Our dealers serve growers whose small or terraced fields are too steep or wet for a tractor sprayer.
We want a hexacopter agricultural spraying drone that one person can take there in a pickup.

1. Carry 10 litres (10 kg) of spray and empty the tank in one 10-minute flight.
2. Fly on two packs that customers own: 6 cells, 22.2 V, 16 Ah, 2 kg and 185 x 75 x 65 mm each. The red lead ends in a 7 mm pin, the black in a 7 mm sleeve. Reversing a pack must be impossible.
3. Keep spare lift of at least half the full take-off weight, for gusts.
4. Spray 1 L/min in drops of 0.1 to 0.2 mm. The two sides must agree within 5% at 10 degrees of bank. No dripping when shut off.
5. Measure at most 2.2 m over the turning rotors.
6. Fold without tools into 750 x 750 x 650 mm, packs off.
7. Weigh at most 13 kg empty, without packs.
8. Land full at 1 m/s without bending anything.
9. Stand rain, dust, fertiliser and its own spray mist.
10. Carry two satellite antennas with compasses, at least 300 mm apart and higher than the packs.
11. Let the tank be filled with the packs aboard, and the pump be changed with the tank in place.
12. Give a fused 3 A outlet at the front for a granule spreader.
13. We will build 1,200 a year, as a mid-priced machine.

We are a general light-engineering shop with sheet cutting, routing, presses, tube bending, welding, milling, turning and printing. Suppliers nearby cast, forge, extrude and mould metals, plastics and rubber, and make circuit boards. None of us works in carbon fibre.

---

**What has to be lifted**

I budget 11.5 kg for the empty machine. With 10 kg of liquid and 4 kg of packs it takes off at 25.5 kg, so each rotor holds 25.5 x 9.81 / 6 = 42 N in hover. I size the structure for 77 N at one rotor. The other hard case is a full landing at 1 m/s.

**Rotor size against the pickup bed**

Big, slow rotors save power. At the 2.2 m limit I could have 700 mm rotors on a 750 mm radius, with about 13% less induced power. But then the folded arms reach 132 mm below the feet, and the machine stands 668 mm high with its masts down. I take 610 mm rotors at 650 mm radius: 1,910 mm overall, with 40 mm between neighbouring tips.

**Which way the arms fold**

If the arms folded level along the body's sides, each would have to climb over its neighbour's hinge, and the pods would still span about 816 mm. Folding up would make the machine over 900 mm high. So the arms fold down round the tank. Folded, it measures about 640 x 620 x 570 mm, standing on six metal pod noses.

**A hinge that lift closes**

The fold pin lies 19 mm under the tube's axis, so lift presses the arm socket's flange on the hinge block. At 77 N the moment is 77 x 0.43 = 33 N m. Over the 39 mm from pin to upper contact edge that is 850 N, or 22 MPa in the 5 mm pin in double shear.

The latch only carries the hanging arm. A pod and propeller of some 0.75 kg give 3.2 N m, about 70 N at the hook; the side arms, with their nozzles, give about 90 N. A hook and over-centre lever press on a TPU pad with an estimated 300 N, still to be tested.

Block, socket, hook and lever are 6061 extrusions, cut to length and milled. At 7,200 of each a year, a die for the section saves most of the milling.

**Arm tubes and body**

The body is two phenolic laminate plates, 3 and 2 mm thick and 40 mm apart, with the hinge blocks between them. Each block has six M3 screws in each plate. An arm's moment becomes about 850 N in each plate's own plane, or 140 N per screw. The laminate is light, insulates, and is routed without tooling.

The arm tubes are phenolic too, 30 x 1.5 mm. At the sleeve's end the stress is 77 N x 372 mm / 912 mm³ = 31 MPa. Stiffness is the price: with a modulus near 8 GPa the arm bends about 6 mm in hover and swings at roughly 15 Hz. An aluminium tube of the same size would bend under 1 mm, but six add 0.4 kg. I keep the lighter tube, which also can't go live from a chafed lead. The clamps accept either if the flight controller dislikes the flexing.

**Motors, pods and blades**

A 42 N rotor takes 1.3 N m at 3,900 rpm. The bought 6215 outrunner is rated at 1.4 N m and peaks at 2.3, so it drives the propeller directly, with no reducer. Its peak gives 42 x 2.3 / 1.3 = 74 N. Two 698 bearings carry the shaft.

Each pod is two A380 die-castings that clamp the tube, hold the motor above and take the potted speed controller below. Milling them would mean hollowing out 14,400 finned shells a year. Casting asks for draft, mostly 3°, and lets the fins come free.

Blades are moulded in PA6-GF30 and fold on M4 bolts. One of about 42 g, centred 0.135 m out, pulls 1.7 kN at 5,300 rpm. Across the root beside its 8 mm bore that is 24 MPa on average. Fatigue is still to be tested.

**Drops that don't depend on dose**

With pressure nozzles, half the dose means a quarter of the pressure and coarser drops. I use two spinning cups of 50 mm, each on its own motor, so that cup speed sets the drop. At 0.5 L/min a cup needs 0.0054 N m to throw the liquid, against 0.006 rated. It runs at about 9,900 rpm and gives drops near 0.14 mm.

The cups hang on rods under the side rotors, in the downwash, and the rods swing up under the arms for carrying. A friction joint holds them.

A check valve at each cup opens at 40 kPa; the tank's head is under 3 kPa, so nothing drips. Behind it a 1.4 mm orifice drops another 35 kPa. At 10° of bank the cups differ by 2.1 kPa, which shifts the flow between them by about 3%. The bought pump gives 5 L/min and up to 3.5 bar.

**Tank, rails and legs**

The tank sits centrally under the body, so the balance moves only some 10 mm as it empties, mostly through the litre in the spout. It rests on two cross rails between the legs. Hanging it from the 2 mm plate would load its flat face. It is rotationally moulded in HDPE, since 1,200 a year doesn't repay a blow mould. A spout carries the filler out behind the body, clear of the packs.

Legs are 18 x 2 mm 6061 tube, bent outward. A quarter of the weight, 62 N, acts 169 mm from the upright: 10.6 N m, or 29 MPa standing. I estimate 230 MPa in the 1 m/s landing, about eight times standing load, where 6061-T6 yields near 275.

**Power and wiring**

In parallel the packs would have to give 174 A in hover. In series, at 44.4 V, it is 14 A per rotor and 87 A in all, with peaks of 200 A. AWG 6 leads run from the outer two of four deck sockets to a distribution board in the middle of the body, and a link joins the middle two. The minus sockets have pins and the plus ones sleeves.

Each arm's harness runs through its hinge block and tube. A slack bow in the body pays out as the arm folds, and a slit bung grips the harness just past the hinge. The side arms also carry a 6 mm hose. A fused lead for the spreader ends at the front rail.

**Building and servicing it**

Leg sockets, hinge blocks and pillars go on the bottom plate first. Then come the tank, the two trestles of legs and rail, the pump set, the electronics, the arms, the walls and deck, and last the masts, hatch and propellers. Arms are wired and closed on the bench.

Two screws from behind, one plug pair and one cable tie free the pump set once its hoses are pulled from their push-in fittings. Removing the tank itself means taking off the rear trestle.

**Against the brief**

The model still lacks these changes named below: the socket pair at the front of the deck, the damped stroke in the feet, fuses for the rotor leads, and a coating and a cap against the weather.

1. Payload and flight: 10.8 L fit below the spout's ceiling. As the load falls, current averages about 64 A, so 10 minutes take 10.7 of 16 Ah. Met on paper; to be flown.
2. Packs: reversal is impossible, but plugging them in isn't safe yet: missed. One pack can still be pushed across the middle two sockets, which the series link shorts, and may catch fire. Only its place on the deck guards against that. Before release one pair must move to the front of the deck, so far from the other that no pack's leads can span the two; the longest leads in use have to be measured, and the series link needs a way past the electronics.
3. Spare lift: full lift is 6 x 74 / 250 = 1.8 times the weight, which leaves nearly 0.8 spare, for seconds. Continuous torque has only 7% in hand, on a calculated 1.3 N m that must be measured on a thrust stand before release. Even the half asked for draws 6 x 14 x 1.5^1.5 + 3 = 157 A, more than the sockets' continuous 150 A, and the peak of 200 A also exceeds the continuous 180 A of the board's terminals. So I specify both for 200 A over 10 seconds. The packs' own 7 mm plugs carry the same current, and this is met only if they bear it too: they must be checked before release, or a plug could catch fire.
4. Spray: drops 0.14 mm, no drip. Calculated; to be tested. The sides' 5% isn't shown: banking takes 3%, and the rest lets the valves' opening pressures differ by only 1.4 kPa, even with equal orifices. They must be bought in pairs matched by flow.
5. Span: 1.91 m, met.
6. Folded size: 640 x 620 x 570 mm against 750 x 750 x 650, met, without tools. The pods touch ground at about 70°, so the user must lift the machine for the last 20°.
7. Empty mass: 11.5 kg by budget against 13, met if the damped feet and the other changes stay within the remaining 1.5. Take-off at 25.5 kg is just over the 25 kg line that some authorities draw. That stays open: the buyer must name the countries of sale, so that their rules can be checked.
8. Landing: missed. Estimated margin under a fifth in the legs, and less beside the holes for their rail screws, with all four feet down together. At eight times its weight a side arm also pulls its latch with some 8 x 90 = 720 N, beyond the 300 N preload; to be tested. On rough ground two diagonal feet may take it all: 230 x √2 = 325 MPa, which bends the legs. Before release the feet need a damped stroke, worked out so that legs and latches hold; it adds some weight.
9. Weather: not shown. The hatch is sealed, but the bay drains through floor holes and is not jet-proof; to be tested. Mist can enter there too, so the distribution board needs a protective coating, and the spreader's open socket a cap.
10. Antennas: 368 mm apart and 94 mm above the packs, met.
11. Filling and pump change: the cap lies over 30 mm behind the body, and the pump set comes off the rear rail with the tank in place: met.
12. Spreader outlet: 3 A fuse, AWG 20 lead and XT30 socket at the front rail, met. It gives 44.4 V; the buyer must confirm that the spreader takes it.
13. Cost: not costed; parts, tooling and labour must be priced at 1,200 a year, against a target from the buyer. The rotors have no fuses, since a blown one would drop the aircraft, and pulling the pack plugs is the only isolation. But a short in an arm's lead could start a fire, so each needs a fuse that carries the 34 A peak and clears only a dead short.

design.py (build123d, millimetres) builds the pieces and their assembly, and ends with product, the parts list, where each made piece names the folder of its shop programs. Its other words: bodies: what moves as one, the first standing still; joins: how the copies of a body hold; joints: a tree, each at 0 in the pose drawn; stops: copies that meet at the end of a range; order: each copy with the way it comes from, and how far; show: about six seconds of the product at work; carries: the load of its use; yearly: how many are made in a year; spec: the ratings, loads, sizes and flows of such a product; drives: what moves each axis; tools: tool points with their payload; balances: it walks, flies, swims or balances; harnesses: wires and cables with their ends, holds and runs, cut to length. Part 1 of 4:

FILE: design.py
"""Six-rotor crop sprayer, 10 litres, with folding arms, blades, nozzle rods and masts."""

from functools import cache
from math import cos, radians, sin, tan

from build123d import *


# Screws; those in metal threads go in with threadlocker, the others have lock nuts
M3_CLEAR, M4_CLEAR, M3_SINK = 3.4, 4.5, 6.8
PITCH = {2.5: 0.45, 3: 0.5, 4: 0.7, 5: 0.8, 10: 1.5}
LEAD_IN = 0.3  # chamfer on pin bores and tube ends
G14, G14_PITCH = 13.16, 1.337  # ISO 228 G1/4

# Body. A side's frame has x square to that side and y along it.
ARM_Z = 466
BODY_ROOM, TOP_T, BOTTOM_T, WALL_T = 40, 3, 2, 1.5
FLOOR_Z, CEILING_Z = ARM_Z - BODY_ROOM / 2, ARM_Z + BODY_ROOM / 2
UNDER_Z, DECK_Z = FLOOR_Z - BOTTOM_T, CEILING_Z + TOP_T
APOTHEM, CORNER_X, NOTCH_X = 194, 208, 204
WALL_X, WALL_L = 187, 168
TAB_Y, TAB_L, TAB_SLOT = 29, 26, (31, 1.7)
EDGE_PILLAR_X, HATCH_PILLAR_X, PILLAR_D = 180, 118, 6
HATCH_D, HATCH_T = 250, 3
OPENING_D, HATCH_SEAL_T, HATCH_GAP = 222, 1.5, 1
HATCH_Z = DECK_Z + HATCH_GAP + HATCH_T
STRAP_X, STRAP_Y, STRAP_W, STRAP_T = 88, 47, 20, 1.5
TROUGH_R, TROUGH_DEPTH, TROUGH_RIM, TROUGH_FLOOR = 2.2, 2, 2.8, 1.5  # closes the straps' slots from below
BAY_DRAIN_X = 145
SOCKET_X, SOCKET_Y, SOCKET_D = (-43, -21, 21, 43), 148, 12
SOCKET_CUP, SOCKET_CUP_L = 17, 4.6
GROMMET_D, GROMMET_BORE, GROMMET_LIP = 12, 8, 2
WALL_GROMMET_Y = 55
FLOOR_GROMMETS = [(138, 86), (-138, 86), (152, 68), (-138, -86)]
TIE_MOUNT, TIE_MOUNTS = (12.5, 12.5, 4), [(125, -25, 180), (-125, -25, 0), (4, 152, 90), (-85, -92, 180), (100, 14, 30)]  # x, y, heading
ARM_MOUNT = (102, 60, 30)  # holds an arm's harness behind its plugs, in the arm's frame
AERIAL_HOLE, AERIAL_D, AERIAL_L = (10, -139), 3.2, 44
LAMP, LAMP_HOLE_Y = (8, 26, 30), -8

# Electronics
VOLTS, HOVER_AMPS, PHASE_AMPS = 44.4, 14, 26  # two six-cell packs; one rotor at 25.5 kg and 85% efficiency; a phase at the rated torque
BOARD_APOTHEM, BOARD_T, BOARD_LIFT = 62, 1.6, 8
BOARD_HOLES = [(x, y) for x in (-33, 33) for y in (-26, 26)]
BATTERY_PADS, TERMINAL, LUG_T = [(25, 43), (-25, 43)], (13, 13, 9), 1.5
TERMINAL_PITCH, TERMINAL_HOLE = 2.54, 1.6  # four rows of four pins
BOARD_Z = FLOOR_Z + BOARD_LIFT
TRAY, TRAY_LIFT, TRAY_STUD = (78, 62, 1.5), 12, 6
TRAY_Z = BOARD_Z + BOARD_T + TRAY_LIFT
UNIT_PAD = (44, 24, 2)
CONTROLLER = (54, 40, 16)
CONTROLLER_Z = TRAY_Z + TRAY[2] + UNIT_PAD[2]
POWER_MODULE, RECEIVER, DOSING_UNIT = (50, 26, 14), (45, 25, 12), (48, 26, 15)
UNIT_X = 162
PORT_Z = 7
PLUG = (14, 10.2, 5.2)  # XT30

# Arm hinge. An arm's frame has x outward from the body's centre and z up from the tube's axis.
BLOCK_IN, BLOCK_STEP, JOINT_X, BLOCK_W = 158, 212, 226, 40
BLOCK_SCREWS = [(x, y) for x in (164, 184, 204) for y in (-15, 15)]
FORK, BLOCK_WEB, BLOCK_WALL, BLOCK_RAIL = 24, 2, 2.5, 7
FOLD_PIN, FOLD_EAR, FOLD_D, KNUCKLE_R = (220, -19), 6, 5, 5
HINGE_LOW = FOLD_PIN[1] - FOLD_EAR
BUSH_D, BUSH_L, BUSH_FLANGE_D, BUSH_FLANGE_T = 6, 6, 10, 0.5
KNUCKLE_W = FORK - 2 * BUSH_FLANGE_T - 0.1
BLOCK_DOWELS, DOWEL_D, DOWEL_L, DOWEL_DEPTH = [(170, -15), (198, 15)], 2.5, 6, 4.2
HOOK_PIN, LEVER_PIN, LATCH_D = (218, 26), (241, 26), 4
HOOK_EAR, HOOK_R, HOOK_W, HOOK_RISE, HOOK_HEEL = 5, 4, 10.7, 2, 4.8
EAR_Z = HOOK_PIN[1] + HOOK_EAR
TOE_X, TOE_R = 222, 1.5  # the hook's toe rests on the block and holds it level
LEVER_W, LEVER_SLOT, LEVER_SLOT_END = 21, 11, 258
THUMB_X, THUMB_W = 263, 25
FLANGE_X, LIP_X, LIP_Z, LUG_Z, LUG_W = 234, 235.5, 30, 32, 22
# Shut, the lever's nose stands 1.5 past dead centre and sinks 0.5 into the pad: about 300 N, where the arm's weight pulls 90. To open, it must sink 0.2 further.
LATCH_PAD, PAD_PEG_D, PAD_SQUEEZE, NOSE_R = (3, 21, 8), 3, 0.5, 2.5
PAD_X, PAD_Z = FLANGE_X - LATCH_PAD[0], LIP_Z - LATCH_PAD[2] / 2
NOSE = (FLANGE_X + NOSE_R - PAD_SQUEEZE, LIP_Z - NOSE_R)
SLEEVE_END, SLEEVE_D, CABLE_BORE = 278, 35, 26
CLAMP_X, CLAMP_Z, CLAMP_W, CLAMP_R, SLIT = (248, 270), -21, 12, 3.5, 1.5
SAW_D, SAW_AT = 50, (260, -30)
LOCATOR_X, LOCATOR_D = 254, 2.5

# Arm tube
MOTOR_X = 650
TUBE_D, TUBE_WALL, TUBE_FROM, TUBE_TO = 30, 1.5, 232, 600
TUBE_SEAT = 30.1
BUNG_X, BUNG_T, BUNG_GRIP, BUNG_SLIT = 247, 6, 0.4, 0.8
BUNG_HOLES = [(5.5, 7.6), (-6, 5.8)]  # place across the tube and diameter, for the harness and the hose

# Motor pod, about the motor's axis
DRAFT = 3
POD_R, POD_TOP, POD_LOW, POD_WALL, POD_ROOF, POD_FLOOR = 36, 18.5, -20, 2, 3, 2.5
POD_MOUTH, POD_NECK_R, POD_BACK_R, POD_RIDGE_Z, POD_GAP = -92, 17.5, 18, 18.2, 0.5
NOSE_REACH, NOSE_W = 49, 44
POD_CLAMP_SCREWS = [(x, y) for x in (-84, -74) for y in (-20.5, 20.5)]
POD_NOSE_SCREWS = [(36, -16.5), (36, 16.5)]
POD_BOSS_D, POD_BOSS_H = 8.6, 7
FIN_X, FIN_T, FIN_Y = range(-89, -38, 5), 2.4, 23
BELLY_FIN_X, BELLY_FIN_H, POD_RIDGE_W = range(-24, 27, 5), 4, 16
POD_LOCATOR_X = -66
MOTOR_PCD = 32
PHASE_X, POD_PORT_D = 23, 13
DRAIN_X, DRAIN = -15, (23, 11)
LENS_W, LENS_H = 22, 9
LENS_FACE = NOSE_REACH - 0.6  # folded, the aircraft rests on the pods' metal noses
ESC_D, ESC_T, ESC_NOTCH = 61, 9, 27

# Motor 6215, from its mounting face
BELL_D, BELL_SPARE_X, MOTOR_H, STATOR_D, STATOR_H = 70, 19.5, 27.5, 62, 15
MOTOR_BASE_D, MOTOR_BASE_T, MOTOR_POST_D = 58, 4.5, 24
MOTOR_BEARING, BEARING_Z = (8, 19, 6), (0, 15)  # 698
SLOTS, POLES, VANES = 24, 28, 12

# Propeller, from the top of the bell; the hub lies along y
HUB_Z = POD_TOP + MOTOR_H
HUB_D, HUB_BOSS, HUB_T, HUB_W = 34, 4, 3, 22
HUB_SCREWS = [(x, y) for x in (-12, 12) for y in (-6, 6)]
BLADE_Y, HUB_STRAP_Y = 25, 10.5
ROOT_R, ROOT_T, BLADE_WASHER_T, BLADE_BORE, SLEEVE_PIN_D = 10, 6, 0.8, 8, 7.8
WAVE_D, WAVE_BORE, WAVE_T, WAVE_GAP = 15, 8.4, 0.2, 1.1  # the wave spring is 1.45 high when free
ROOT_STACK = ROOT_T + 2 * BLADE_WASHER_T
HUB_GAP = ROOT_STACK + WAVE_GAP
HUB_STRAP_Z, RIB = HUB_BOSS + HUB_T + HUB_GAP, (64, 12, 2)
BLADE_Z = HUB_BOSS + HUB_T + ROOT_STACK / 2
BLADE_TOE = 1.6
# Along the blade from its bolt: leading edge, trailing edge, pitch angle, thickness
BLADE_ROWS = [(3, 8.6, -8.6, 0, 5.6), (9, 10.2, -10.2, 0, 5.6), (15, 12.8, -13.4, 3, 5.6), (22, 16, -18, 11, 5.5), (32, 19, -24, 18, 5.2), (45, 20, -28, 20, 4.9), (62, 20.5, -30, 19, 4.6),
              (76, 20.6, -30.3, 17.8, 4.4), (90, 20.5, -30, 16.5, 4.2), (107, 20.1, -29.2, 15, 4), (125, 19.5, -28, 13.5, 3.8), (145, 18.6, -26.4, 12.2, 3.6), (165, 17.5, -24.5, 11, 3.4),
              (185, 16.3, -22.3, 10, 3.2), (205, 15, -20, 9, 3), (223, 13.8, -18, 8.2, 2.8), (240, 12.5, -16, 7.5, 2.6), (262, 10.5, -13, 7, 2.3), (274, 9, -11, 7, 2), (280, 4, -8, 7, 1.7)]
AEROFOIL = [(0, 0), (0.1, 0.65), (0.33, 1), (0.7, 0.6), (1, 0)]  # share of the chord and of the thickness
BLADE_EDGE = (1.2, 0.8)  # lands on the leading and trailing edges
NECK_LAND, NECK_BLEND = 4.8, (9, 32)  # the neck is as thick as the root from edge to edge, and flows into the aerofoil between these rows
SPINE_L, SPINE_W, SPINE_H = 42, 17, 0.6
HOLDER_X, HOLDER_T, HOLDER_TOP, HOLDER_LOW = 402, 15, 79, -26
HOLDER_SLOT_Y, HOLDER_SLOT_W, HOLDER_TEETH = 18.5, 32, 5

# Nozzle rod, in the arm's frame
ROD_PIN, ROD_Z, ROD_MOUTH = (626, -37), -50, 618
ROD_D, ROD_WALL, ROD_L = 16, 1, 193
ROD_SLOT_AT, ROD_SLOT = 100, (36, 8)
ROD_FORK_W, ROD_FORK_GAP, ROD_FORK_END, ROD_FORK_WEB = 24, 12, 648, 2
ROD_FORK_SCREWS = [(x, y) for x in (625, 641) for y in (-9, 9)]
ROD_STOP = ROD_PIN[0] - ROD_MOUTH
COLLAR_D, COLLAR_L, TONGUE_W, TONGUE_R, PINCH_Z = 22, 16, 11, 4.5, -63
# Two disc springs push a sleeve through one cheek, and it presses the tongue on a washer in the other with 280 N: 0.6 N m, where the rod's weight gives 0.27.
ROD_BORE, PRESS_D, PRESS_BORE, PRESS_L, FRICTION_T = 5.1, 10, 10.2, 5, 1
DISC_BORE, DISC_T, DISC_H = 5.2, 0.5, 0.6  # DIN 2093 A 10, 0.75 high when free
ROD_BUNG_AT, ROD_BUNG_HOLE = ROD_SLOT_AT + ROD_SLOT[0] / 2, 2.2  # what runs down the rod leaves by the slot
BAND_X, BAND_W = (476, 522), 25

# Atomiser, along the rod from its upper end
HOUSING_FROM, CONE_FROM, CAN_FROM, CAN_TO = 158, 199, 208, 236
NECK_D, CAN_D, CAN_BORE, RIM_D, RIM_T, SPIGOT_L = 22, 44, 40, 52, 4, 9
HOUSING_SCREW_AT, FLOOR_SCREW_AT = 164, 231
CUFF_D, CUFF_FROM = 46, 225
CUP_FROM, CUP_TO, CUP_D, CUP_TIP_D = 241.5, 263, 50, 26
FEED_R, FEED_D, FEED_FROM, FEED_TO = 16.3, 4.5, 190, 235  # the 6 x 4 hose is stretched over it
VALVE_D, VALVE_L, ORIFICE_D = 5.5, 7.3, 1.4
FLOOR_GRIP = 0.1  # keeps valve and feed tube tight in the acetal floor when it is hot and wet
WEEP_D, WEEP_ANGLES = 2, (135, 225)  # drain the motor's room
SPINNER_D, SPINNER_L, SPINNER_PCD = 24.4, 31, 17  # 370 motor

# Mast, from the deck
MAST_X, MAST_D, MAST_FROM, MAST_TO = 184, 4, 24, 160
MAST_PIN_Z, MAST_PIN_D, MAST_PIN_L, POST_D, POST_TOP, POST_STOP_Y, MAST_SLOT = 13, 2.5, 8, 10, 17, 0.5, 4.2
MAST_FOOT_T, MAST_SHOULDER, MAST_THREAD = 2.5, 8, (20, 36)
MAST_FOOT_HOLES = [(0, y) for _, y in BLOCK_SCREWS[:2]] + [(-12.5, 0), (12.5, 0)]
MAST_COLLAR_D, MAST_COLLAR_TOP = 14, 30
ANTENNA_Z, ANTENNA_D, ANTENNA_H = 163, 68, 15

# Landing gear
LEG_X, LEG_Y, LEG_D, LEG_WALL = 129, 116, 18, 2
LEG_HOLE_D, LEG_SEAT = 18.3, 1.5  # each leg passes the bottom plate and ends in the top one, so that both take its moment
LEG_TOP = BOTTOM_T + BODY_ROOM + LEG_SEAT
KNEE_Z, KNEE_R, KNEE_ANGLE, LEG_SPLAY = 146, 54, 51, 47
FOOT_D, FOOT_SOLE = 21, 4
SHIN_L = (KNEE_Z - FOOT_SOLE - (FOOT_D / 2 - FOOT_SOLE) * sin(radians(KNEE_ANGLE))) / cos(radians(KNEE_ANGLE))
LEG_SOCKET_D, LEG_SOCKET_H, LEG_FLANGE_D, LEG_FLANGE_T, LEG_PCD, LEG_BOLT = 22, 30, 37, 4, 29, 20
RAIL_Z, RAIL_D, RAIL_WALL = 250, 12, 1.5
TEE_D, TEE_H, TEE_LOW, TEE_L, TEE_SEAT, TEE_BOLT = 24, 16, 14, 31, 17, 24
RAIL_TIE_X, TIE_W = (-16, 45), 2.5  # spare ties for the spreader's lead
CUSHION_X, CUSHION_D, CUSHION_L, RUBBER_GRIP = 85, 18, 22, 0.5

# Tank, from the ledge on which it rests
TANK_Z = RAIL_Z + CUSHION_D / 2
TANK, TANK_CORNER, TANK_EDGE, TANK_WALL = (238, 256, 180), 25, 10, 3
FUNNEL_D, FUNNEL_H = 190, 76
KEEL, KEEL_R, KEEL_PLAY = (194, 108, 15), 6, 1.5  # stands behind the front rail, so that the tank can't slide forward
SUMP_D, SUMP_END, SUMP_BORE, SUMP_STOCK = 46, -102, 34, 0.5  # the neck is faced for its O-ring
SPOUT_W, SPOUT_TOP, SPOUT_CHIN, SPOUT_ROOT = 104, 152, 118, 30
FILLER_Y, FILLER_D, FILLER_TOP, FILLER_BORE = 272, 78, 183, 50
CAP_D, CAP_H, CAP_T, CAP_RIBS = 87, 29, 2.5, 24
CAP_PITCH, CAP_PLAY, CAP_GROOVE, CAP_RELIEF = 5, 0.8, 2.5, 10.8
RIDGE_H, RIDGE_W, RIDGE_Z, GROOVE_Z = 1.5, (2.3, 1.2), -18.7, -18.5  # the necks' thread, from the cap's crown
FILLER_SEAL, SEAL_T, SEAL_SEAT, SEAL_SQUEEZE = (81.2, 60), 3, 0.2, 1  # the filler seal is caught behind its cap's thread
VENT_D, VENT_SPIGOT_D, VENT_SPIGOT_L, DUCKBILL_D, DUCKBILL_L = 1.5, 4.4, 4, 6.4, 12
SUMP_RING, SUMP_CORD = 38, 3.5  # O-ring
STRAINER_D, STRAINER_RIM_D, STRAINER_RIM_T = 33.7, 37.6, 2.7  # the rim centres the O-ring and limits its squeeze to 23%
SUMP_CAP_D, SUMP_CAP_H, SUMP_BOSS = 55, 21, 7
TANK_PAD, TANK_PAD_Y = (90, 24, 7), 65
TANK_STRAP_X, TANK_STRAP_W, TANK_STRAP_T, TANK_STRAP_EAR = 65, 12, 1.5, 18

# Pump and flow meter
PUMP_Z, PUMP_PORT_X, PUMP_PORT_Y = 187, -20, 36
PUMP_FACE, PUMP_HEAD_END, PUMP_END = 14, -40, -58
HEAD_SCREWS, SWITCH_SCREWS = [(y, z) for y in (-17, 17) for z in (-17, 17)], [(0, -9), (0, 9)]
PUMP_PLATE_T = 2
SADDLE_X, SADDLE_W, SADDLE_T, SADDLE_CHEEKS, SADDLE_BOLT_X = (15, 55), 40, 3, 20, (28, 42)
PUMP_PLATE_Z = RAIL_Z - RAIL_D / 2 - SADDLE_T - PUMP_PLATE_T
PUMP_SCREWS = [(x, y) for x in (22, 48) for y in (-14, 14)]
METER_AT, METER = (-25, 178), (30, 36, 24)
METER_SCREW_X = 20
MAIN_HOSE, NOZZLE_HOSE = 8, 6
FITTING_D, FITTING_L, FITTING_RISE, FITTING_BORE, RELEASE_T = 15, 21, 15.5, 5.6, 2.5
COLLET = [(5, 0), (5, -4), (5.5, -4), (5, -6)]
STEM_L, STEM_GRIP, STEM_D, STEM_BODY_L = 56, 15, 13, 36

# Places
X, Y, Z = Vector(1, 0, 0), Vector(0, 1, 0), Vector(0, 0, 1)
ON_FLOOR = (Align.CENTER, Align.CENTER, Align.MIN)
ARMS = [Rot(0, 0, 60 * k) * Pos(0, 0, ARM_Z) for k in range(6)]
SIDES = [Rot(0, 0, 30 + 60 * k) for k in range(6)]
SPRAY_ARMS = (0, 3)
OVER = Rot(180, 0, 0)
CROWNS = [Pos(0, FILLER_Y, FILLER_TOP + SEAL_T - SEAL_SQUEEZE), Pos(0, 0, SUMP_END - STRAINER_RIM_T) * OVER]
CORNERS = [(1, 1), (-1, 1), (-1, -1), (1, -1)]


def facing(at, way):
    """A place whose z points along way."""
    return Location(Plane(origin=at, z_dir=way))


def ring_of(points, start=0):
    """The points repeated six times round the body's centre."""
    return [Vector(p).rotate(Axis.Z, start + 60 * k) for k in range(6) for p in points]


def polar(radius, angles):
    return [(radius * cos(radians(a)), radius * sin(radians(a))) for a in angles]


BLOCK_HOLES = ring_of(BLOCK_SCREWS)
DOWEL_HOLES, BAY_DRAINS = ring_of(BLOCK_DOWELS), ring_of([(BAY_DRAIN_X, 0)])
MAST_HOLES = [p for p in BLOCK_HOLES if abs(abs(p.X) - MAST_X) < 0.1]
EDGE_PILLARS, HATCH_PILLARS = ring_of([(EDGE_PILLAR_X, 0)], 30), ring_of([(HATCH_PILLAR_X, 0)])
DECK_HOLES = [p for p in BLOCK_HOLES if p not in MAST_HOLES] + EDGE_PILLARS
MOTOR_SCREWS = polar(MOTOR_PCD / 2, (45, 135, 225, 315))
LEG_SCREWS = polar(LEG_PCD / 2, (60, 180, 300))
LEGS = [Pos(sx * LEG_X, sy * LEG_Y, UNDER_Z) * Rot(0, 0, sy * (90 - sx * (90 - LEG_SPLAY))) for sx, sy in CORNERS]
LEG_AXES = [(sx * LEG_X, sy * LEG_Y) for sx, sy in CORNERS]
LEG_HOLES = [(leg * Pos(p)).position - Z * UNDER_Z for leg in LEGS for p in LEG_SCREWS]
TANK_STRAP_HOLES = [(s * TANK_STRAP_X, TANK[1] / 2 + TANK_STRAP_EAR - 6) for s in (-1, 1)]


# Features that the pieces share; each works on the part being built.
def turned(points, mode=Mode.ADD):
    """Revolves an outline of (radius, z) about Z."""
    with BuildSketch(Plane.XZ) as outline:
        Polygon(*points, align=None)
    revolve(outline.sketch, Axis.Z, mode=mode)


def boss(at, way, d, length, mode=Mode.ADD):
    with Locations(facing(at, way)):
        Cylinder(d / 2, length, align=ON_FLOOR, mode=mode)


def drill(at, way, d, depth):
    boss(at, way, d, depth, Mode.SUBTRACT)


def tap(at, way, d, depth):
    """A blind thread, drilled three pitches deeper."""
    drill(at, way, d, depth)
    drill(at, way, d - PITCH[d], depth + 3 * PITCH[d])


def lead_in(at, way, d, size=LEAD_IN):
    """Chamfers the mouth of a bore that goes in along way."""
    with Locations(facing(at, way)):
        Cone(d / 2 + size, d / 2 - size, 2 * size, align=ON_FLOOR, mode=Mode.SUBTRACT)


def slab(x, y, z, mode=Mode.ADD):
    """A box between the limits x, y and z."""
    with Locations([tuple(sum(span) / 2 for span in (x, y, z))]):
        Box(*(abs(b - a) for a, b in (x, y, z)), mode=mode)


def both_sides(points):
    """An outline from its right half."""
    return [*points, *((-x, y) for x, y in reversed(points))]


def corners_at(sketch, points):
    return [v for v in sketch.vertices() if any((Vector(v) - Vector(p)).length < 0.01 for p in points)]


def make_ring(d, bore, length):
    with BuildPart() as ring:
        boss((0, 0, 0), Z, d, length)
        drill((0, 0, 0), Z, bore, length)
    return ring.part


# Body
def deck_sketch():
    """The hexagon with a tongue on each hinge block, the walls' slots and the holes that both plates have."""
    corner_y = (APOTHEM - CORNER_X * cos(radians(30))) / sin(radians(30))
    half = [(CORNER_X, corner_y), (NOTCH_X, BLOCK_W / 2), (BLOCK_STEP - 0.3, BLOCK_W / 2)]
    with BuildSketch() as deck:
        Polygon(*ring_of([*((x, -y) for x, y in half), *reversed(half)]), align=None)
        fillet(deck.vertices(), 2)
        with Locations([side * Pos(WALL_X, y) for side in SIDES for y in (-TAB_Y, TAB_Y)]):
            SlotOverall(*TAB_SLOT, rotation=90, mode=Mode.SUBTRACT)
        with Locations(BLOCK_HOLES + EDGE_PILLARS + HATCH_PILLARS):
            Circle(M3_CLEAR / 2, mode=Mode.SUBTRACT)
    return deck.sketch


def make_top_plate():
    with BuildPart() as plate:
        extrude(deck_sketch(), TOP_T)
        Hole(OPENING_D / 2)
        with Locations([(x, SOCKET_Y) for x in SOCKET_X]):
            Hole(SOCKET_D / 2 + 0.2)
        with Locations([p + Z * TOP_T for p in DECK_HOLES]):
            CounterSinkHole(M3_CLEAR / 2, M3_SINK / 2, counter_sink_angle=90)
        for at in LEG_AXES:
            drill(at, Z, LEG_HOLE_D, LEG_SEAT)
    return plate.part


def make_bottom_plate():
    with BuildPart() as plate:
        extrude(deck_sketch(), BOTTOM_T)
        with Locations(LEG_HOLES + BOARD_HOLES + TANK_STRAP_HOLES + BAY_DRAINS + [AERIAL_HOLE]):
            Hole(M3_CLEAR / 2)
        with Locations(DOWEL_HOLES):
            Hole(DOWEL_D / 2 + 0.05)
        with Locations(FLOOR_GROMMETS):
            Hole(GROMMET_D / 2)
        with Locations(LEG_AXES):
            Hole(LEG_HOLE_D / 2)
    return plate.part


def make_side_wall(hole_y=None, hole_d=GROMMET_D):
    """Lies flat, with its height along y."""
    with BuildPart() as wall:
        with BuildSketch() as outline:
            Rectangle(WALL_L, BODY_ROOM)
            with Locations([(x, (TOP_T - BOTTOM_T) / 2) for x in (-TAB_Y, TAB_Y)]):
                Rectangle(TAB_L, BODY_ROOM + TOP_T + BOTTOM_T - 0.4)
            fillet([v for v in outline.vertices() if abs(v.X) < WALL_L / 2 - 1 and abs(v.Y) < BODY_ROOM / 2 + 0.1], 1.1)
            chamfer(outline.vertices().group_by(Axis.Y)[-1], 1.2)
            if hole_y is not None:
                with Locations((hole_y, 0)):
                    Circle(hole_d / 2, mode=Mode.SUBTRACT)
        extrude(amount=WALL_T / 2, both=True)
    return wall.part


def make_cable_wall():
    return make_side_wall(WALL_GROMMET_Y)


def make_rear_wall():
    return make_side_wall(LAMP_HOLE_Y, GROMMET_BORE)


def make_hatch():
    with BuildPart() as hatch:
        with BuildSketch():
            Circle(HATCH_D / 2)
            for x, width in ((-STRAP_X, 3.4), (0, 5), (STRAP_X, 3.4)):
                with Locations((x, -STRAP_Y), (x, STRAP_Y)):
                    SlotCenterToCenter(STRAP_W, width, rotation=90, mode=Mode.SUBTRACT)
        extrude(amount=HATCH_T)
        with Locations([p + Z * HATCH_T for p in HATCH_PILLARS]):
            CounterSinkHole(M3_CLEAR / 2, M3_SINK / 2, counter_sink_angle=90)
    return hatch.part


def trough_form(r, depth):
    with BuildPart() as form:
        with BuildSketch():
            RectangleRounded(2 * (STRAP_X + r), STRAP_W + 2 * r, r)
        extrude(amount=-depth, taper=DRAFT)
        fillet(form.edges().group_by(Axis.Z)[0], depth - STRAP_T)
    return form.part


def make_strap_trough():
    """Bonded under the hatch round one row of slots, so that the straps pass outside the electronics bay."""
    with BuildPart() as trough:
        add(trough_form(TROUGH_R + TROUGH_RIM, TROUGH_DEPTH + TROUGH_FLOOR))
        add(trough_form(TROUGH_R, TROUGH_DEPTH), mode=Mode.SUBTRACT)
    return trough.part


def make_hatch_seal():
    with BuildPart() as seal:
        add(make_ring(HATCH_D - 2, OPENING_D + 2, HATCH_SEAL_T))
        with Locations(HATCH_PILLARS):  # for the washers that limit its squeeze
            Hole(PILLAR_D / 2)
    return seal.part


def make_tray():
    with BuildPart() as tray:
        with BuildSketch():
            RectangleRounded(*TRAY[:2], 5)
            with Locations(BOARD_HOLES):
                Circle(M3_CLEAR / 2, mode=Mode.SUBTRACT)
        extrude(amount=TRAY[2])
    return tray.part


def make_board():
    with BuildPart() as board:
        with BuildSketch():
            RegularPolygon(BOARD_APOTHEM, 12, major_radius=False, rotation=15)
            with Locations(BOARD_HOLES):
                Circle(1.6, mode=Mode.SUBTRACT)
            with Locations(BATTERY_PADS), GridLocations(TERMINAL_PITCH, TERMINAL_PITCH, 4, 4):
                Circle(TERMINAL_HOLE / 2, mode=Mode.SUBTRACT)
        extrude(amount=BOARD_T)
    return board.part


def make_unit_pad(size=UNIT_PAD):
    with BuildPart() as pad:
        with BuildSketch():
            RectangleRounded(*size[:2], 3)
        extrude(amount=size[2])
    return pad.part


def make_tank_pad():
    return make_unit_pad(TANK_PAD)


# Arm hinge
def block_section():
    """The hinge block's extruded section: a square tube with four screw rails, two ridges above and one below."""
    with BuildSketch() as section:
        Polygon(*both_sides([(BLOCK_W / 2, HINGE_LOW), (BLOCK_W / 2, EAR_Z), (FORK / 2, EAR_Z), (FORK / 2, BODY_ROOM / 2)]), align=None)
        RectangleRounded(FORK, BODY_ROOM - 2 * BLOCK_WEB, 1.5, mode=Mode.SUBTRACT)
        RectangleRounded(BLOCK_W - 2 * BLOCK_WALL, BODY_ROOM - 2 * BLOCK_RAIL, 1.5, mode=Mode.SUBTRACT)
    return section.sketch


def make_hinge_block():
    half = BODY_ROOM / 2
    with BuildPart() as block:
        extrude(Plane.YZ.offset(BLOCK_IN) * block_section(), JOINT_X - BLOCK_IN)
        with BuildSketch(Plane.XZ) as side:
            Polygon((BLOCK_IN, -half), (BLOCK_STEP, -half), (BLOCK_STEP, HINGE_LOW), (JOINT_X, HINGE_LOW), (JOINT_X, half), (BLOCK_IN, half), align=None)
            fillet(corners_at(side, [(JOINT_X, HINGE_LOW)]), FOLD_EAR + 0.5)
            with Locations((HOOK_PIN[0], half)):
                SlotCenterToCenter(2 * (HOOK_PIN[1] - half), 2 * HOOK_EAR, rotation=90)
        extrude(amount=BLOCK_W, both=True, mode=Mode.INTERSECT)
        with BuildSketch():  # lightening windows
            with Locations((183, 0)):
                RectangleRounded(36, 20, 4.5)
        extrude(amount=BODY_ROOM, both=True, mode=Mode.SUBTRACT)
        with BuildSketch(Plane.XZ):
            with Locations((182, 0)):
                RectangleRounded(32, 22, 4.5)
        extrude(amount=BLOCK_W, both=True, mode=Mode.SUBTRACT)
        with BuildSketch(Plane.XY.offset(HINGE_LOW)):  # fork for the socket's knuckle
            with Locations((JOINT_X, 0)):
                RectangleRounded(32, FORK, 4.5)
        extrude(amount=10, mode=Mode.SUBTRACT)
        with BuildSketch(Plane.XZ.offset(BLOCK_W / 2), Plane.XZ.offset(-BLOCK_W / 2)):  # side recesses
            with Locations((214, 2)):
                RectangleRounded(12, 26, 4.5)
        extrude(amount=1, both=True, mode=Mode.SUBTRACT)
        for (x, z), d in ((FOLD_PIN, FOLD_D), (HOOK_PIN, LATCH_D)):
            drill((x, BLOCK_W / 2, z), -Y, d, BLOCK_W)
            lead_in((x, BLOCK_W / 2, z), -Y, d)
        for x, y in BLOCK_DOWELS:
            drill((x, y, -half), Z, DOWEL_D - 0.02, BLOCK_RAIL)
        with Locations(BLOCK_SCREWS):
            Hole(1.5)
    return block.part


def socket_section():
    """The socket's extruded section: the flange with its latch lug and the cable bore."""
    with BuildSketch() as section:
        Polygon(*both_sides([(BLOCK_W / 2, HINGE_LOW), (BLOCK_W / 2, BODY_ROOM / 2), (LUG_W / 2, 23), (LUG_W / 2, LUG_Z)]), align=None)
        fillet(section.vertices(), 1.5)
        Circle(CABLE_BORE / 2, mode=Mode.SUBTRACT)
    return section.sketch


def clamp_sleeve():
    """The sleeve with a keel, of which two lugs are left."""
    keel_z = -SLEEVE_D / 2 - 0.5
    with BuildPart() as sleeve:
        with BuildSketch(Plane.YZ.offset(FLANGE_X)) as section:
            Circle(SLEEVE_D / 2)
            Rectangle(CLAMP_W, -HINGE_LOW, align=(Align.CENTER, Align.MAX))
            fillet([v for v in section.vertices() if HINGE_LOW + 1 < v.Y < -1], 6.1)
        extrude(amount=SLEEVE_END - FLANGE_X)
        with BuildSketch(Plane.XZ) as side:
            with Locations((FLANGE_X, keel_z)):
                Rectangle(SLEEVE_END - FLANGE_X, 2 * SLEEVE_D, align=Align.MIN)
                Rectangle(1, SLEEVE_D, align=(Align.MAX, Align.CENTER))
            with Locations([(x, keel_z) for x in CLAMP_X]):
                SlotCenterToCenter(2 * (keel_z - CLAMP_Z), 2 * CLAMP_R, rotation=90)
            fillet(corners_at(side, [(FLANGE_X, keel_z), *((x + s * CLAMP_R, keel_z) for x in CLAMP_X for s in (-1, 1))]), 2.8)
        extrude(amount=SLEEVE_D, both=True, mode=Mode.INTERSECT)
    return sleeve.part


def make_arm_socket():
    with BuildPart() as socket:
        extrude(Plane.YZ.offset(JOINT_X) * socket_section(), LIP_X - JOINT_X)
        slab((FLANGE_X, LIP_X), (-BLOCK_W, BLOCK_W), (HINGE_LOW, LIP_Z), Mode.SUBTRACT)
        add(clamp_sleeve())
        with BuildSketch(Plane.XZ):  # knuckle
            with Locations((JOINT_X - 2, FOLD_PIN[1])):
                SlotCenterToCenter(2 * (FOLD_EAR - 2), 2 * KNUCKLE_R)
        extrude(amount=KNUCKLE_W / 2, both=True)
        drill((TUBE_FROM, 0, 0), X, TUBE_SEAT, SLEEVE_END)
        chamfer([e for e in socket.edges().filter_by(GeomType.CIRCLE) if e.is_closed and round(e.arc_center.X) == SLEEVE_END], 0.6)
        lead_in((JOINT_X, 0, 0), X, CABLE_BORE, 0.6)
        drill((FOLD_PIN[0], -FORK, FOLD_PIN[1]), Y, BUSH_D, 2 * FORK)
        slab((PAD_X, FLANGE_X), (-BLOCK_W, BLOCK_W), (LIP_Z - LATCH_PAD[2], LIP_Z), Mode.SUBTRACT)  # seat of the latch pad
        drill((PAD_X, 0, PAD_Z), -X, PAD_PEG_D, PAD_X - JOINT_X)
        with BuildSketch(Plane.XZ):  # sawn slit
            with Locations((SAW_AT[0] + SAW_D / 2, SAW_AT[1])):
                SlotCenterToCenter(SAW_D, SAW_D)
        extrude(amount=SLIT / 2, both=True, mode=Mode.SUBTRACT)
        for x in CLAMP_X:
            drill((x, 0, CLAMP_Z), Y, M3_CLEAR, CLAMP_W)
            drill((x, 0, CLAMP_Z), -Y, 3, CLAMP_W)
        drill((LOCATOR_X, -SLEEVE_D, 0), Y, LOCATOR_D, 2 * SLEEVE_D)
    return socket.part


def make_latch_pad():
    """The spring of the latch. Its back lies on z = 0, with the peg that holds it in the socket's lug below."""
    thick, length, width = LATCH_PAD
    with BuildPart() as pad:
        with BuildSketch():
            RectangleRounded(length, width - 0.2, 1)
        extrude(amount=thick, taper=DRAFT)
        boss((0, 0, 0), -Z, PAD_PEG_D + 0.1, PAD_X - JOINT_X - 0.5)
        chamfer(pad.edges().sort_by(Axis.Z)[0], LEAD_IN)
    return pad.part


def make_fold_bush():
    with BuildPart() as bush:
        boss((0, 0, 0), Z, BUSH_FLANGE_D, BUSH_FLANGE_T)
        boss((0, 0, BUSH_FLANGE_T), -Z, BUSH_D, BUSH_L)
        chamfer(bush.edges().sort_by(Axis.Z)[0], LEAD_IN)
        Hole(FOLD_D / 2 + 0.01)
    return bush.part


def hook_section(toe_stock=0.0):
    span = LEVER_PIN[0] - HOOK_PIN[0]
    with BuildSketch() as section:
        with Locations((HOOK_PIN[0] + span / 2, HOOK_PIN[1] + HOOK_RISE)):
            Circle(span / 2 + HOOK_R)
            Circle(span / 2 - HOOK_R, mode=Mode.SUBTRACT)
            Rectangle(2 * span, span, align=(Align.CENTER, Align.MAX), mode=Mode.SUBTRACT)
        with Locations(HOOK_PIN, LEVER_PIN):
            Circle(HOOK_R)
            Rectangle(2 * HOOK_R, HOOK_RISE, align=(Align.CENTER, Align.MIN))
        with Locations((HOOK_PIN[0] - HOOK_HEEL / 2, HOOK_PIN[1])):  # the heel stops the open hook on the block
            SlotCenterToCenter(HOOK_HEEL, 3)
        toe = Vector(TOE_X, BODY_ROOM / 2 + TOE_R - toe_stock)
        SlotCenterPoint(toe + Vector(-1.2, 1.2), toe, 2 * TOE_R)
    return section.sketch


def make_latch_hook():
    with BuildPart() as hook:
        extrude(Plane.XZ * hook_section(), HOOK_W / 2, both=True)
        boss((HOOK_PIN[0], 0.2 - FORK / 2, HOOK_PIN[1]), Y, 2 * HOOK_R, FORK - 0.4)
        for x, z in (HOOK_PIN, LEVER_PIN):
            drill((x, -FORK, z), Y, LATCH_D, 2 * FORK)
        for (x, z), y in ((HOOK_PIN, FORK / 2 - 0.2), (LEVER_PIN, HOOK_W / 2)):
            lead_in((x, y, z), -Y, LATCH_D)
    return hook.part


def lever_section():
    heel = SLEEVE_D / 2
    outline = [(NOSE[0], NOSE[1] - NOSE_R), (239, 22), (245, 21), (250, heel), (257, heel), (266, 32), (275, 35), (275, 37), (263, 36), (258, 30), (239, 30), (NOSE[0], NOSE[1] + NOSE_R)]
    with BuildSketch() as section:
        Polygon(*outline, align=None)
        fillet(corners_at(section, outline[1:-1]), 0.8)
        with Locations(NOSE):
            Circle(NOSE_R)
    return section.sketch


def make_latch_lever():
    with BuildPart() as lever:
        extrude(Plane.XZ * lever_section(), THUMB_W / 2, both=True)
        for s in (-1, 1):
            slab((JOINT_X, THUMB_X), (s * LEVER_W / 2, s * THUMB_W), (0, BODY_ROOM), Mode.SUBTRACT)
        with BuildSketch():
            with Locations((LEVER_SLOT_END, 0)):
                RectangleRounded(30, LEVER_SLOT, 3.2, align=(Align.MAX, Align.CENTER))
        extrude(amount=BODY_ROOM, mode=Mode.SUBTRACT)
        drill((LEVER_PIN[0], 0, LEVER_PIN[1]), Y, LATCH_D, LEVER_W)
        drill((LEVER_PIN[0], 0, LEVER_PIN[1]), -Y, 3, LEVER_W)
    return lever.part


def make_arm_tube():
    with BuildPart() as tube:
        boss((TUBE_FROM, 0, 0), X, TUBE_D, TUBE_TO - TUBE_FROM)
        drill((TUBE_FROM, 0, 0), X, TUBE_D - 2 * TUBE_WALL, TUBE_TO)
        drill((LOCATOR_X, -TUBE_D, 0), Y, LOCATOR_D + 0.2, 2 * TUBE_D)
        drill((MOTOR_X + POD_LOCATOR_X, 0, 0), Z, 3.2, TUBE_D)
    return tube.part


def bung(bore, holes):
    with BuildPart() as plug:
        boss((0, 0, 0), Z, bore + BUNG_GRIP, BUNG_T)
        chamfer(plug.edges().sort_by(Axis.Z)[-1], 1)
        for x, d in holes:
            drill((x, 0, 0), Z, d, BUNG_T)
    return plug.part


def make_tube_bung():
    """Grips the harness just beyond the fold and keeps it off the socket's edge. It opens at a slit, which the tube presses shut."""
    with BuildPart() as plug:
        add(bung(TUBE_D - 2 * TUBE_WALL, BUNG_HOLES))
        slab((BUNG_HOLES[0][0], TUBE_D), (-BUNG_SLIT / 2, BUNG_SLIT / 2), (0, BUNG_T), Mode.SUBTRACT)
    return plug.part


# Motor pod
def cast_block(x, y, start, end, draft=DRAFT):
    """A block between the limits x and y at z = start, which narrows toward z = end."""
    lean = abs(end - start) * tan(radians(draft))
    with BuildPart() as block:
        for z, less in ((start, 0), (end, 2 * lean)):
            with BuildSketch(Plane.XY.offset(z)):
                with Locations((sum(x) / 2, sum(y) / 2)):
                    Rectangle(x[1] - x[0] - less, y[1] - y[0] - less)
        loft(ruled=True)
    return block.part


def cast_cone(radius, start, end, mode=Mode.ADD):
    turned([(0, start), (radius, start), (radius - abs(end - start) * tan(radians(DRAFT)), end), (0, end)], mode)


def pod_neck(radius, x, way, y=POD_R):
    """Half a cylinder along the tube between the limits x, with draft on its ends."""
    with BuildPart() as neck:
        boss((x[0] - 1, 0, 0), X, 2 * radius, x[1] - x[0] + 2)
        add(cast_block(x, (-y, y), 0, way * (radius + 1)), mode=Mode.INTERSECT)
    return neck.part


def pod_nose(way, inset):
    """The lamp housing: a sector that slopes away from the drum."""
    with BuildPart() as nose:
        brow, root = (5, 16) if way > 0 else (12, 18)
        turned([(0, 0), (NOSE_REACH - inset, 0), (NOSE_REACH - inset - 0.7, way * (brow - inset / 2)), (POD_R - 3 - inset / 2, way * (root - inset)), (0, way * (root - inset))])
        add(cast_block((15, 60), (inset - NOSE_W / 2, NOSE_W / 2 - inset), 0, way * 20), mode=Mode.INTERSECT)
    return nose.part


def pod_boss(d, height):
    with BuildPart() as post:
        cast_cone(d / 2, 0, height)
    return post.part


@cache
def pod_room(way):
    """What the core forms in the upper (1) or lower (-1) half: drum, nose, cable way and tube seat."""
    roof = POD_TOP - POD_ROOF if way > 0 else POD_LOW + POD_FLOOR
    with BuildPart() as room:
        cast_cone(POD_R - POD_WALL, 0, roof)
        fillet(room.edges().filter_by(GeomType.CIRCLE).sort_by(SortBy.RADIUS)[0], 1.5)
        add(pod_nose(way, POD_WALL))
        add(pod_neck(TUBE_D / 2 - TUBE_WALL, (TUBE_TO - MOTOR_X - 5, -20), way))
        add(pod_neck(TUBE_SEAT / 2, (POD_MOUTH - 10, TUBE_TO - MOTOR_X + 1), way))
        for x, y in POD_NOSE_SCREWS:  # screw posts, tied to the nose's corners
            span = sorted((y - 3.5 * y / abs(y), 2 * y))
            add(cast_block((x - 4.9, 60), (span[0] - 1.4, span[1] + 1.4), way * 19, 0), mode=Mode.SUBTRACT)
    return room.part


def pod_shell(way):
    """Drum, nose, neck, clamp flange and screw bosses of one half, solid."""
    with BuildPart() as shell:
        cast_cone(POD_R, 0, POD_TOP if way > 0 else POD_LOW)
        fillet(shell.edges().filter_by(GeomType.CIRCLE).sort_by(SortBy.RADIUS)[0], 0.8 if way > 0 else 1.8)
        add(pod_nose(way, 0))
        add(pod_neck(POD_NECK_R, (POD_MOUTH, -20), way))
        add(cast_block((POD_MOUTH + 1, -20), (-FIN_Y - 0.5, FIN_Y + 0.5), 0, way * 2.5))
        with BuildSketch():
            for first, second in zip(POD_CLAMP_SCREWS[:2], POD_CLAMP_SCREWS[2:]):
                SlotCenterPoint((Vector(first) + Vector(second)) / 2, second, POD_BOSS_D)
        extrude(amount=way * POD_BOSS_H, taper=DRAFT)
    return shell.part


def pod_fins(way):
    """Cooling fins across the neck; the screw bosses take the place of two."""
    with BuildPart() as fins:
        with Locations([(x, 0) for x in FIN_X if x not in dict(POD_CLAMP_SCREWS)]):
            add(cast_block((-FIN_T / 2, FIN_T / 2), (-FIN_Y, FIN_Y), 0, 10.4 if way > 0 else -22, 1.5))
        with BuildSketch(Plane.YZ):
            Polygon(*both_sides([(FIN_Y + 6, 0), (15, 14)] if way > 0 else [(9, -23), (FIN_Y + 9, 0)]), align=None)
        extrude(amount=POD_MOUTH, mode=Mode.INTERSECT)
    return fins.part


@cache
def pod_solid(way):
    """What the cavity forms."""
    with BuildPart() as solid:
        add(pod_shell(way))
        add(pod_fins(way))
        if way > 0:  # the back between the fins, with a flat ridge
            add(pod_neck(POD_BACK_R, (POD_MOUTH, -20), way, 15))
            add(cast_block((POD_MOUTH, -20), (-POD_RIDGE_W / 2, POD_RIDGE_W / 2), 0, POD_RIDGE_Z))
        else:
            for x in BELLY_FIN_X:  # the inboard fins leave a seat for the rod's fork
                y, seat = ((POD_R - 4) ** 2 - (abs(x) + FIN_T) ** 2) ** 0.5, ROD_FORK_W / 2 + 1
                for span in [(-y, y)] if x > 0 else [(-y, -seat), (seat, y)]:
                    add(cast_block((x - FIN_T / 2, x + FIN_T / 2), span, POD_LOW, POD_LOW - BELLY_FIN_H))
            with Locations([(x, y, POD_LOW - 1) for x, y in POD_NOSE_SCREWS]):  # screw wells
                add(pod_boss(7.6, -POD_LOW + 1 - 4), mode=Mode.SUBTRACT)
    return solid.part


@cache
def pod_top_casting():
    with BuildPart() as top:
        add(pod_solid(1))
        add(pod_room(1), mode=Mode.SUBTRACT)
    return top.part


def make_pod_top():
    with BuildPart() as top:
        add(pod_top_casting())
        with Locations(POD_CLAMP_SCREWS + MOTOR_SCREWS):
            Hole(M3_CLEAR / 2)
        with Locations((0, 0), (PHASE_X, 0)):  # for the shaft's collar and the phase leads
            Hole(POD_PORT_D / 2)
        for x, y in POD_NOSE_SCREWS:
            tap((x, y, 0), Z, 3, 5)
        drill((POD_LOCATOR_X, 0, 0), Z, 3, POD_TOP)
    return top.part


def lens_window():
    return cast_block((NOSE_REACH - 8, NOSE_REACH + 4), (-LENS_W / 2, LENS_W / 2), 0, -LENS_H)


@cache
def pod_bottom_core():
    with BuildPart() as core:
        add(pod_room(-1))
        add(lens_window())
        slab((POD_MOUTH - 1, -POD_R), (-POD_R, POD_R), (-POD_GAP, 0))  # the gap that lets the clamp squeeze
        with BuildSketch(Plane.XY.offset(POD_LOW + POD_FLOOR)):  # drain, and the hose's way on the side arms
            with Locations((DRAIN_X, 0)):
                RectangleRounded(*DRAIN, 3.5)
        extrude(amount=-POD_FLOOR - 1, taper=DRAFT)
    return core.part


@cache
def pod_bottom_casting():
    with BuildPart() as bottom:
        add(pod_solid(-1))
        add(pod_bottom_core(), mode=Mode.SUBTRACT)
    return bottom.part


def make_pod_bottom():
    with BuildPart() as bottom:
        add(pod_bottom_casting())
        with Locations(POD_CLAMP_SCREWS):
            Hole(1.5)
        with Locations(POD_NOSE_SCREWS + [(x - MOTOR_X, y) for x, y in ROD_FORK_SCREWS]):
            Hole(M3_CLEAR / 2)
    return bottom.part


def make_lens():
    with BuildPart() as lens:
        turned([(LENS_FACE - 3, 0), (LENS_FACE, 0), (LENS_FACE - 0.5, -LENS_H), (LENS_FACE - 2.8, -LENS_H)])
        add(cast_block((NOSE_REACH - 8, NOSE_REACH + 4), (0.1 - LENS_W / 2, LENS_W / 2 - 0.1), 0, -LENS_H), mode=Mode.INTERSECT)
    return lens.part


def make_speed_controller():
    """Potted, with the navigation LED at its front and a notch for the hose."""
    with BuildPart() as esc:
        boss((0, 0, 0), Z, ESC_D, ESC_T)
        slab((-ESC_D, -2), (-ESC_NOTCH / 2, ESC_NOTCH / 2), (0, ESC_T), Mode.SUBTRACT)
        slab((2, 14), (-2, 13), (ESC_T, 23))  # lead outlet
        for y in (-19, 19):  # capacitors
            boss((-10, y, ESC_T + 3), X, 10, 22)
        slab((ESC_D / 2 - 2, ESC_D / 2 + 6), (-7, 7), (ESC_T - 3, ESC_T + 6))
    return esc.part


def make_motor_base():
    bore, outside, width = MOTOR_BEARING
    with BuildPart() as base:
        boss((0, 0, 0), Z, MOTOR_BASE_D, MOTOR_BASE_T)
        boss((0, 0, 0), Z, MOTOR_POST_D, BEARING_Z[1] + width)
        Hole(outside / 2 - 1.5)
        for z in BEARING_Z:
            drill((0, 0, z), Z, outside, width)
        with Locations(MOTOR_SCREWS):
            Hole(1.5)
    return base.part


def make_motor_stator():
    with BuildPart() as stator:
        with Locations((0, 0, 6.5)):
            add(make_ring(40, MOTOR_POST_D, STATOR_H))
        with Locations((0, 0, 6.5 + STATOR_H / 2)):
            with PolarLocations(24.5, SLOTS):  # wound teeth
                Box(10, 4.6, STATOR_H + 2)
            with PolarLocations(STATOR_D / 2 - 0.9, SLOTS):
                Box(1.4, 6.4, STATOR_H)
    return stator.part


def make_motor_bell():
    r, shaft, top = BELL_D / 2, MOTOR_BEARING[0] / 2, BEARING_Z[1] + MOTOR_BEARING[2]
    with BuildPart() as bell:
        turned([(0, -2), (5.5, -2), (5.5, -0.05), (shaft - 0.02, -0.05), (shaft - 0.02, top + 0.05), (5.5, top + 0.05), (5.5, 22.3), (16, 22.3), (16, 25.3), (r - 1.5, 23.3),
                (r - 1.5, 2), (r - 0.3, 2), (r - 0.3, 18.5), (r, 19), (r, 24), (r - 1, 25), (HUB_D / 2 + 1, MOTOR_H), (shaft - 0.03, MOTOR_H), (shaft - 0.03, MOTOR_H + 2), (0, MOTOR_H + 2)])
        with Locations((0, 0, 6.5 + STATOR_H / 2)):
            with PolarLocations(r - 2.5, POLES):  # magnets
                Box(2.2, 5.5, STATOR_H)
        with Locations((0, 0, 24.2)):
            with PolarLocations(21, VANES):  # cooling fan
                Box(11, 1, 2.4)
        for x, y in HUB_SCREWS:
            drill((x, y, MOTOR_H), -Z, 3, 6)
        for x in (-BELL_SPARE_X, BELL_SPARE_X):  # blind holes for other hubs
            drill((x, 0, MOTOR_H), -Z, 3, 2)
    return bell.part


# Propeller
def hub_outline():
    with BuildSketch() as outline:
        SlotCenterToCenter(2 * BLADE_Y, HUB_W, rotation=90)
    return outline.sketch


def make_hub():
    with BuildPart() as hub:
        boss((0, 0, 0), Z, HUB_D, HUB_BOSS)
        with BuildSketch(Plane.XY.offset(HUB_BOSS)) as plate:
            add(hub_outline())
            Circle(HUB_D / 2)
            fillet([v for v in plate.vertices() if 1 < abs(v.Y) < HUB_D / 2], 7)
        extrude(amount=HUB_T)
        with BuildSketch(Plane.XY.offset(HUB_BOSS + HUB_T)):  # bridge between the blade roots
            SlotCenterToCenter(2 * HUB_STRAP_Y, 8, rotation=90)
        extrude(amount=HUB_GAP)
        Hole(2.5)
        drill((0, 0, 0), Z, MOTOR_BEARING[0], 3)
        with Locations(HUB_SCREWS):
            Hole(M3_CLEAR / 2)
        with GridLocations(0, 2 * BLADE_Y, 1, 2):
            Hole(2.1)
        for y in (-HUB_STRAP_Y, HUB_STRAP_Y):
            tap((0, y, HUB_STRAP_Z), -Z, 3, 8)
    return hub.part

def make_hub_strap():
    with BuildPart() as strap:
        with BuildSketch():
            add(hub_outline())
            with GridLocations(HUB_W + 6, 0, 2, 1):  # waist over the hub's screws
                SlotOverall(24, 12, rotation=90, mode=Mode.SUBTRACT)
        extrude(amount=HUB_T)
        with BuildSketch(Plane.XY.offset(HUB_T)):
            SlotOverall(*RIB[:2], rotation=90)
        extrude(amount=RIB[2])
        Hole(2.5)
        with GridLocations(0, 2 * BLADE_Y, 1, 2):  # tapped right through
            Hole(2)
        with GridLocations(0, 2 * HUB_STRAP_Y, 1, 2):
            Hole(M3_CLEAR / 2)
    return strap.part


def neck_share(x):
    """1 in the neck, 0 in the aerofoil."""
    start, end = NECK_BLEND
    return (1 + cos(radians(180 * min(max((x - start) / (end - start), 0), 1)))) / 2


def blade_edges(row, hand):
    """The middles of the leading and the trailing edge at one row."""
    x, lead, trail, angle, thickness = row
    return [Vector(x, hand * y, y * tan(radians(angle)) - thickness / 6 * (1 - neck_share(x))) for y in (lead, trail)]


def blade_section(row, hand):
    lead, trail = blade_edges(row, hand)
    neck = neck_share(row[0])
    nose, tail = (Z * (land + (NECK_LAND - land) * neck) / 2 for land in BLADE_EDGE)
    with BuildLine() as section:
        for side in (1, -1):
            swell = (Z * row[4] - nose * 2) * (0.5 + 0.3 * side * (1 - neck))
            points = [lead + (trail - lead) * f + (nose + (tail - nose) * f + swell * g) * side for f, g in AEROFOIL]
            add(Edge.make_spline(points, parameters=[f for f, _ in AEROFOIL]))
        Line(lead + nose, lead - nose)
        Line(trail + tail, trail - tail)
    return Face(section.wire())


def blade_spine(wing):
    """The root runs out on the blade's back as a pointed rib."""
    with BuildPart() as spine:
        with BuildSketch():
            with BuildLine():
                for s in (-1, 1):
                    TangentArc((0, s * SPINE_W / 2), (SPINE_L, 0), tangent=X)
                Line((0, -SPINE_W / 2), (0, SPINE_W / 2))
            make_face()
            Circle(ROOT_R - 0.5, mode=Mode.SUBTRACT)
        extrude(amount=2 * ROOT_T, both=True)
        add(Pos(0, 0, SPINE_H) * wing, mode=Mode.INTERSECT)
    return spine.part


@cache
def blade(hand):
    """Lies along x from its bolt; hand is 1 for a rotor that turns anticlockwise."""
    with BuildPart() as part:
        loft([blade_section(row, hand) for row in BLADE_ROWS])
        add(blade_spine(part.part))
        Cylinder(ROOT_R, ROOT_T, rotation=(0, 0, 180))
        Hole(BLADE_BORE / 2)
    return part.part


def make_blade_ccw():
    return blade(1)


def make_blade_cw():
    return blade(-1)


def make_blade_sleeve():
    with BuildPart() as sleeve:
        add(make_ring(SLEEVE_PIN_D, 4.2, HUB_GAP))
        chamfer(sleeve.faces().sort_by(Axis.Z)[-1].outer_wire().edges(), 0.3)
    return sleeve.part


def make_wave_spring():
    """Three waves, at its working height."""
    rise = (WAVE_GAP - WAVE_T) / 2
    with BuildPart() as spring:
        rims = [Edge.make_spline([(*polar(d / 2, [a])[0], rise * (1 + cos(radians(3 * a)))) for a in range(0, 360, 10)], periodic=True) for d in (WAVE_BORE, WAVE_D)]
        extrude(Face.make_surface_from_curves(*rims), WAVE_T, dir=Z)
    return spring.part


def make_blade_holder():
    """Lies flat about the tube's axis, with its height along y."""
    slot_y = HUB_Z + BLADE_Z
    with BuildPart() as holder:
        with BuildSketch() as outline:
            Polygon(*both_sides([(25, HOLDER_LOW), (36, -6), (42, HOLDER_TOP)]), align=None)
            fillet(outline.vertices().group_by(Axis.Y)[-1], 10)
            Circle(TUBE_D / 2 - 0.4, mode=Mode.SUBTRACT)
            Polygon(*both_sides([(14, HOLDER_LOW), (11, -14), (11, 0)]), align=None, mode=Mode.SUBTRACT)
            with PolarLocations(TUBE_D / 2 + 1, 2, 60, 120):  # reliefs that let the jaws open
                SlotOverall(12, 4, mode=Mode.SUBTRACT)
            with Locations((-HOLDER_SLOT_Y, slot_y), (HOLDER_SLOT_Y, slot_y)):
                RectangleRounded(HOLDER_SLOT_W, 4.4, 2, mode=Mode.SUBTRACT)
                with Locations((0, 3.5)), GridLocations(6.5, 0, HOLDER_TEETH, 1):
                    SlotOverall(8, 3.5, rotation=90, mode=Mode.SUBTRACT)
        extrude(amount=HOLDER_T)
    return holder.part


# Nozzle rod and atomiser
def rod_fork_section():
    with BuildSketch() as section:
        with Locations((ROD_MOUTH, 0)):
            Rectangle(ROD_FORK_END - ROD_MOUTH, ROD_FORK_W, align=(Align.MIN, Align.CENTER))
            Rectangle(ROD_FORK_END - ROD_MOUTH - ROD_FORK_WEB, ROD_FORK_GAP, align=(Align.MIN, Align.CENTER), mode=Mode.SUBTRACT)
        fillet(section.vertices().filter_by(lambda v: v.X > ROD_PIN[0]), 1)
    return section.sketch


def make_rod_fork():
    low = ROD_PIN[1] - ROD_STOP
    with BuildPart() as fork:
        extrude(Pos(0, 0, low) * rod_fork_section(), POD_LOW - low)
        fillet(fork.edges().filter_by(Axis.Y).group_by(Axis.X)[0].group_by(Axis.Z)[0], ROD_STOP + 0.5)
        drill((ROD_PIN[0], 0, ROD_PIN[1]), Y, ROD_BORE, ROD_FORK_W)
        drill((ROD_PIN[0], TONGUE_W / 2 + FRICTION_T, ROD_PIN[1]), -Y, PRESS_BORE, ROD_FORK_W)  # the washer's seat and the sleeve's guide
        for x, y in ROD_FORK_SCREWS:
            tap((x, y, POD_LOW), -Z, 3, 7)
    return fork.part


def rod_knuckle_section():
    """A collar with its clamp ears below and the tongue's ridge above."""
    with BuildSketch() as section:
        Polygon(*both_sides([(TONGUE_W / 2, PINCH_Z - 4), (TONGUE_W / 2, ROD_PIN[1] + TONGUE_R)]), align=None)
        with Locations((0, ROD_Z)):
            Circle(COLLAR_D / 2)
            Circle(ROD_D / 2 + 0.05, mode=Mode.SUBTRACT)
    return section.sketch


def make_rod_knuckle():
    with BuildPart() as knuckle:
        extrude(Plane.YZ.offset(ROD_MOUTH - COLLAR_L) * rod_knuckle_section(), COLLAR_L)
        with BuildSketch(Plane.XZ):
            with Locations((ROD_MOUTH, ROD_PIN[1])):
                SlotCenterToCenter(2 * ROD_STOP, 2 * TONGUE_R)
        extrude(amount=TONGUE_W / 2, both=True)
        slab((ROD_MOUTH - COLLAR_L, ROD_MOUTH), (-SLIT / 2, SLIT / 2), (PINCH_Z - 4, ROD_Z), Mode.SUBTRACT)
        drill((ROD_PIN[0], -TONGUE_W, ROD_PIN[1]), Y, ROD_BORE, 2 * TONGUE_W)
        drill((ROD_MOUTH - COLLAR_L / 2, 0, PINCH_Z), Y, M3_CLEAR, TONGUE_W)
        drill((ROD_MOUTH - COLLAR_L / 2, 0, PINCH_Z), -Y, 3, TONGUE_W)
    return knuckle.part


def make_disc_spring():
    """At its working height, with the outer edge on z = 0."""
    with BuildPart() as disc:
        turned([(PRESS_D / 2, 0), (PRESS_D / 2, DISC_T), (DISC_BORE / 2, DISC_H), (DISC_BORE / 2, DISC_H - DISC_T)])
    return disc.part


def make_rod_bung():
    return bung(ROD_D - 2 * ROD_WALL, [(0, ROD_BUNG_HOLE)])


def make_nozzle_rod():
    """Along z; +x is the side that faces the arm when it is stowed."""
    with BuildPart() as rod:
        add(make_ring(ROD_D, ROD_D - 2 * ROD_WALL, ROD_L))
        with BuildSketch(Plane.YZ):  # the hose leaves here
            with Locations((0, ROD_SLOT_AT)):
                SlotOverall(*ROD_SLOT, rotation=90)
        extrude(amount=ROD_D, mode=Mode.SUBTRACT)
        drill((0, -ROD_D, HOUSING_SCREW_AT), Y, 3.2, 2 * ROD_D)
    return rod.part


HOUSING_OUTSIDE = [(NECK_D / 2, HOUSING_FROM), (NECK_D / 2, CONE_FROM), (CAN_D / 2, CAN_FROM), (CAN_D / 2, CUFF_FROM), (CUFF_D / 2, CUFF_FROM + 0.5), (CUFF_D / 2, CAN_TO)]
HOUSING_INSIDE = [(CAN_BORE / 2 + 0.4, CAN_TO), (CAN_BORE / 2, CAN_TO - 0.4), (CAN_BORE / 2, CAN_FROM + 1.5), (7, CONE_FROM)]
HOUSING_SEAT = [(7, ROD_L), (ROD_D / 2 + 0.05, ROD_L), (ROD_D / 2 + 0.05, HOUSING_FROM + 0.4), (ROD_D / 2 + 0.45, HOUSING_FROM)]
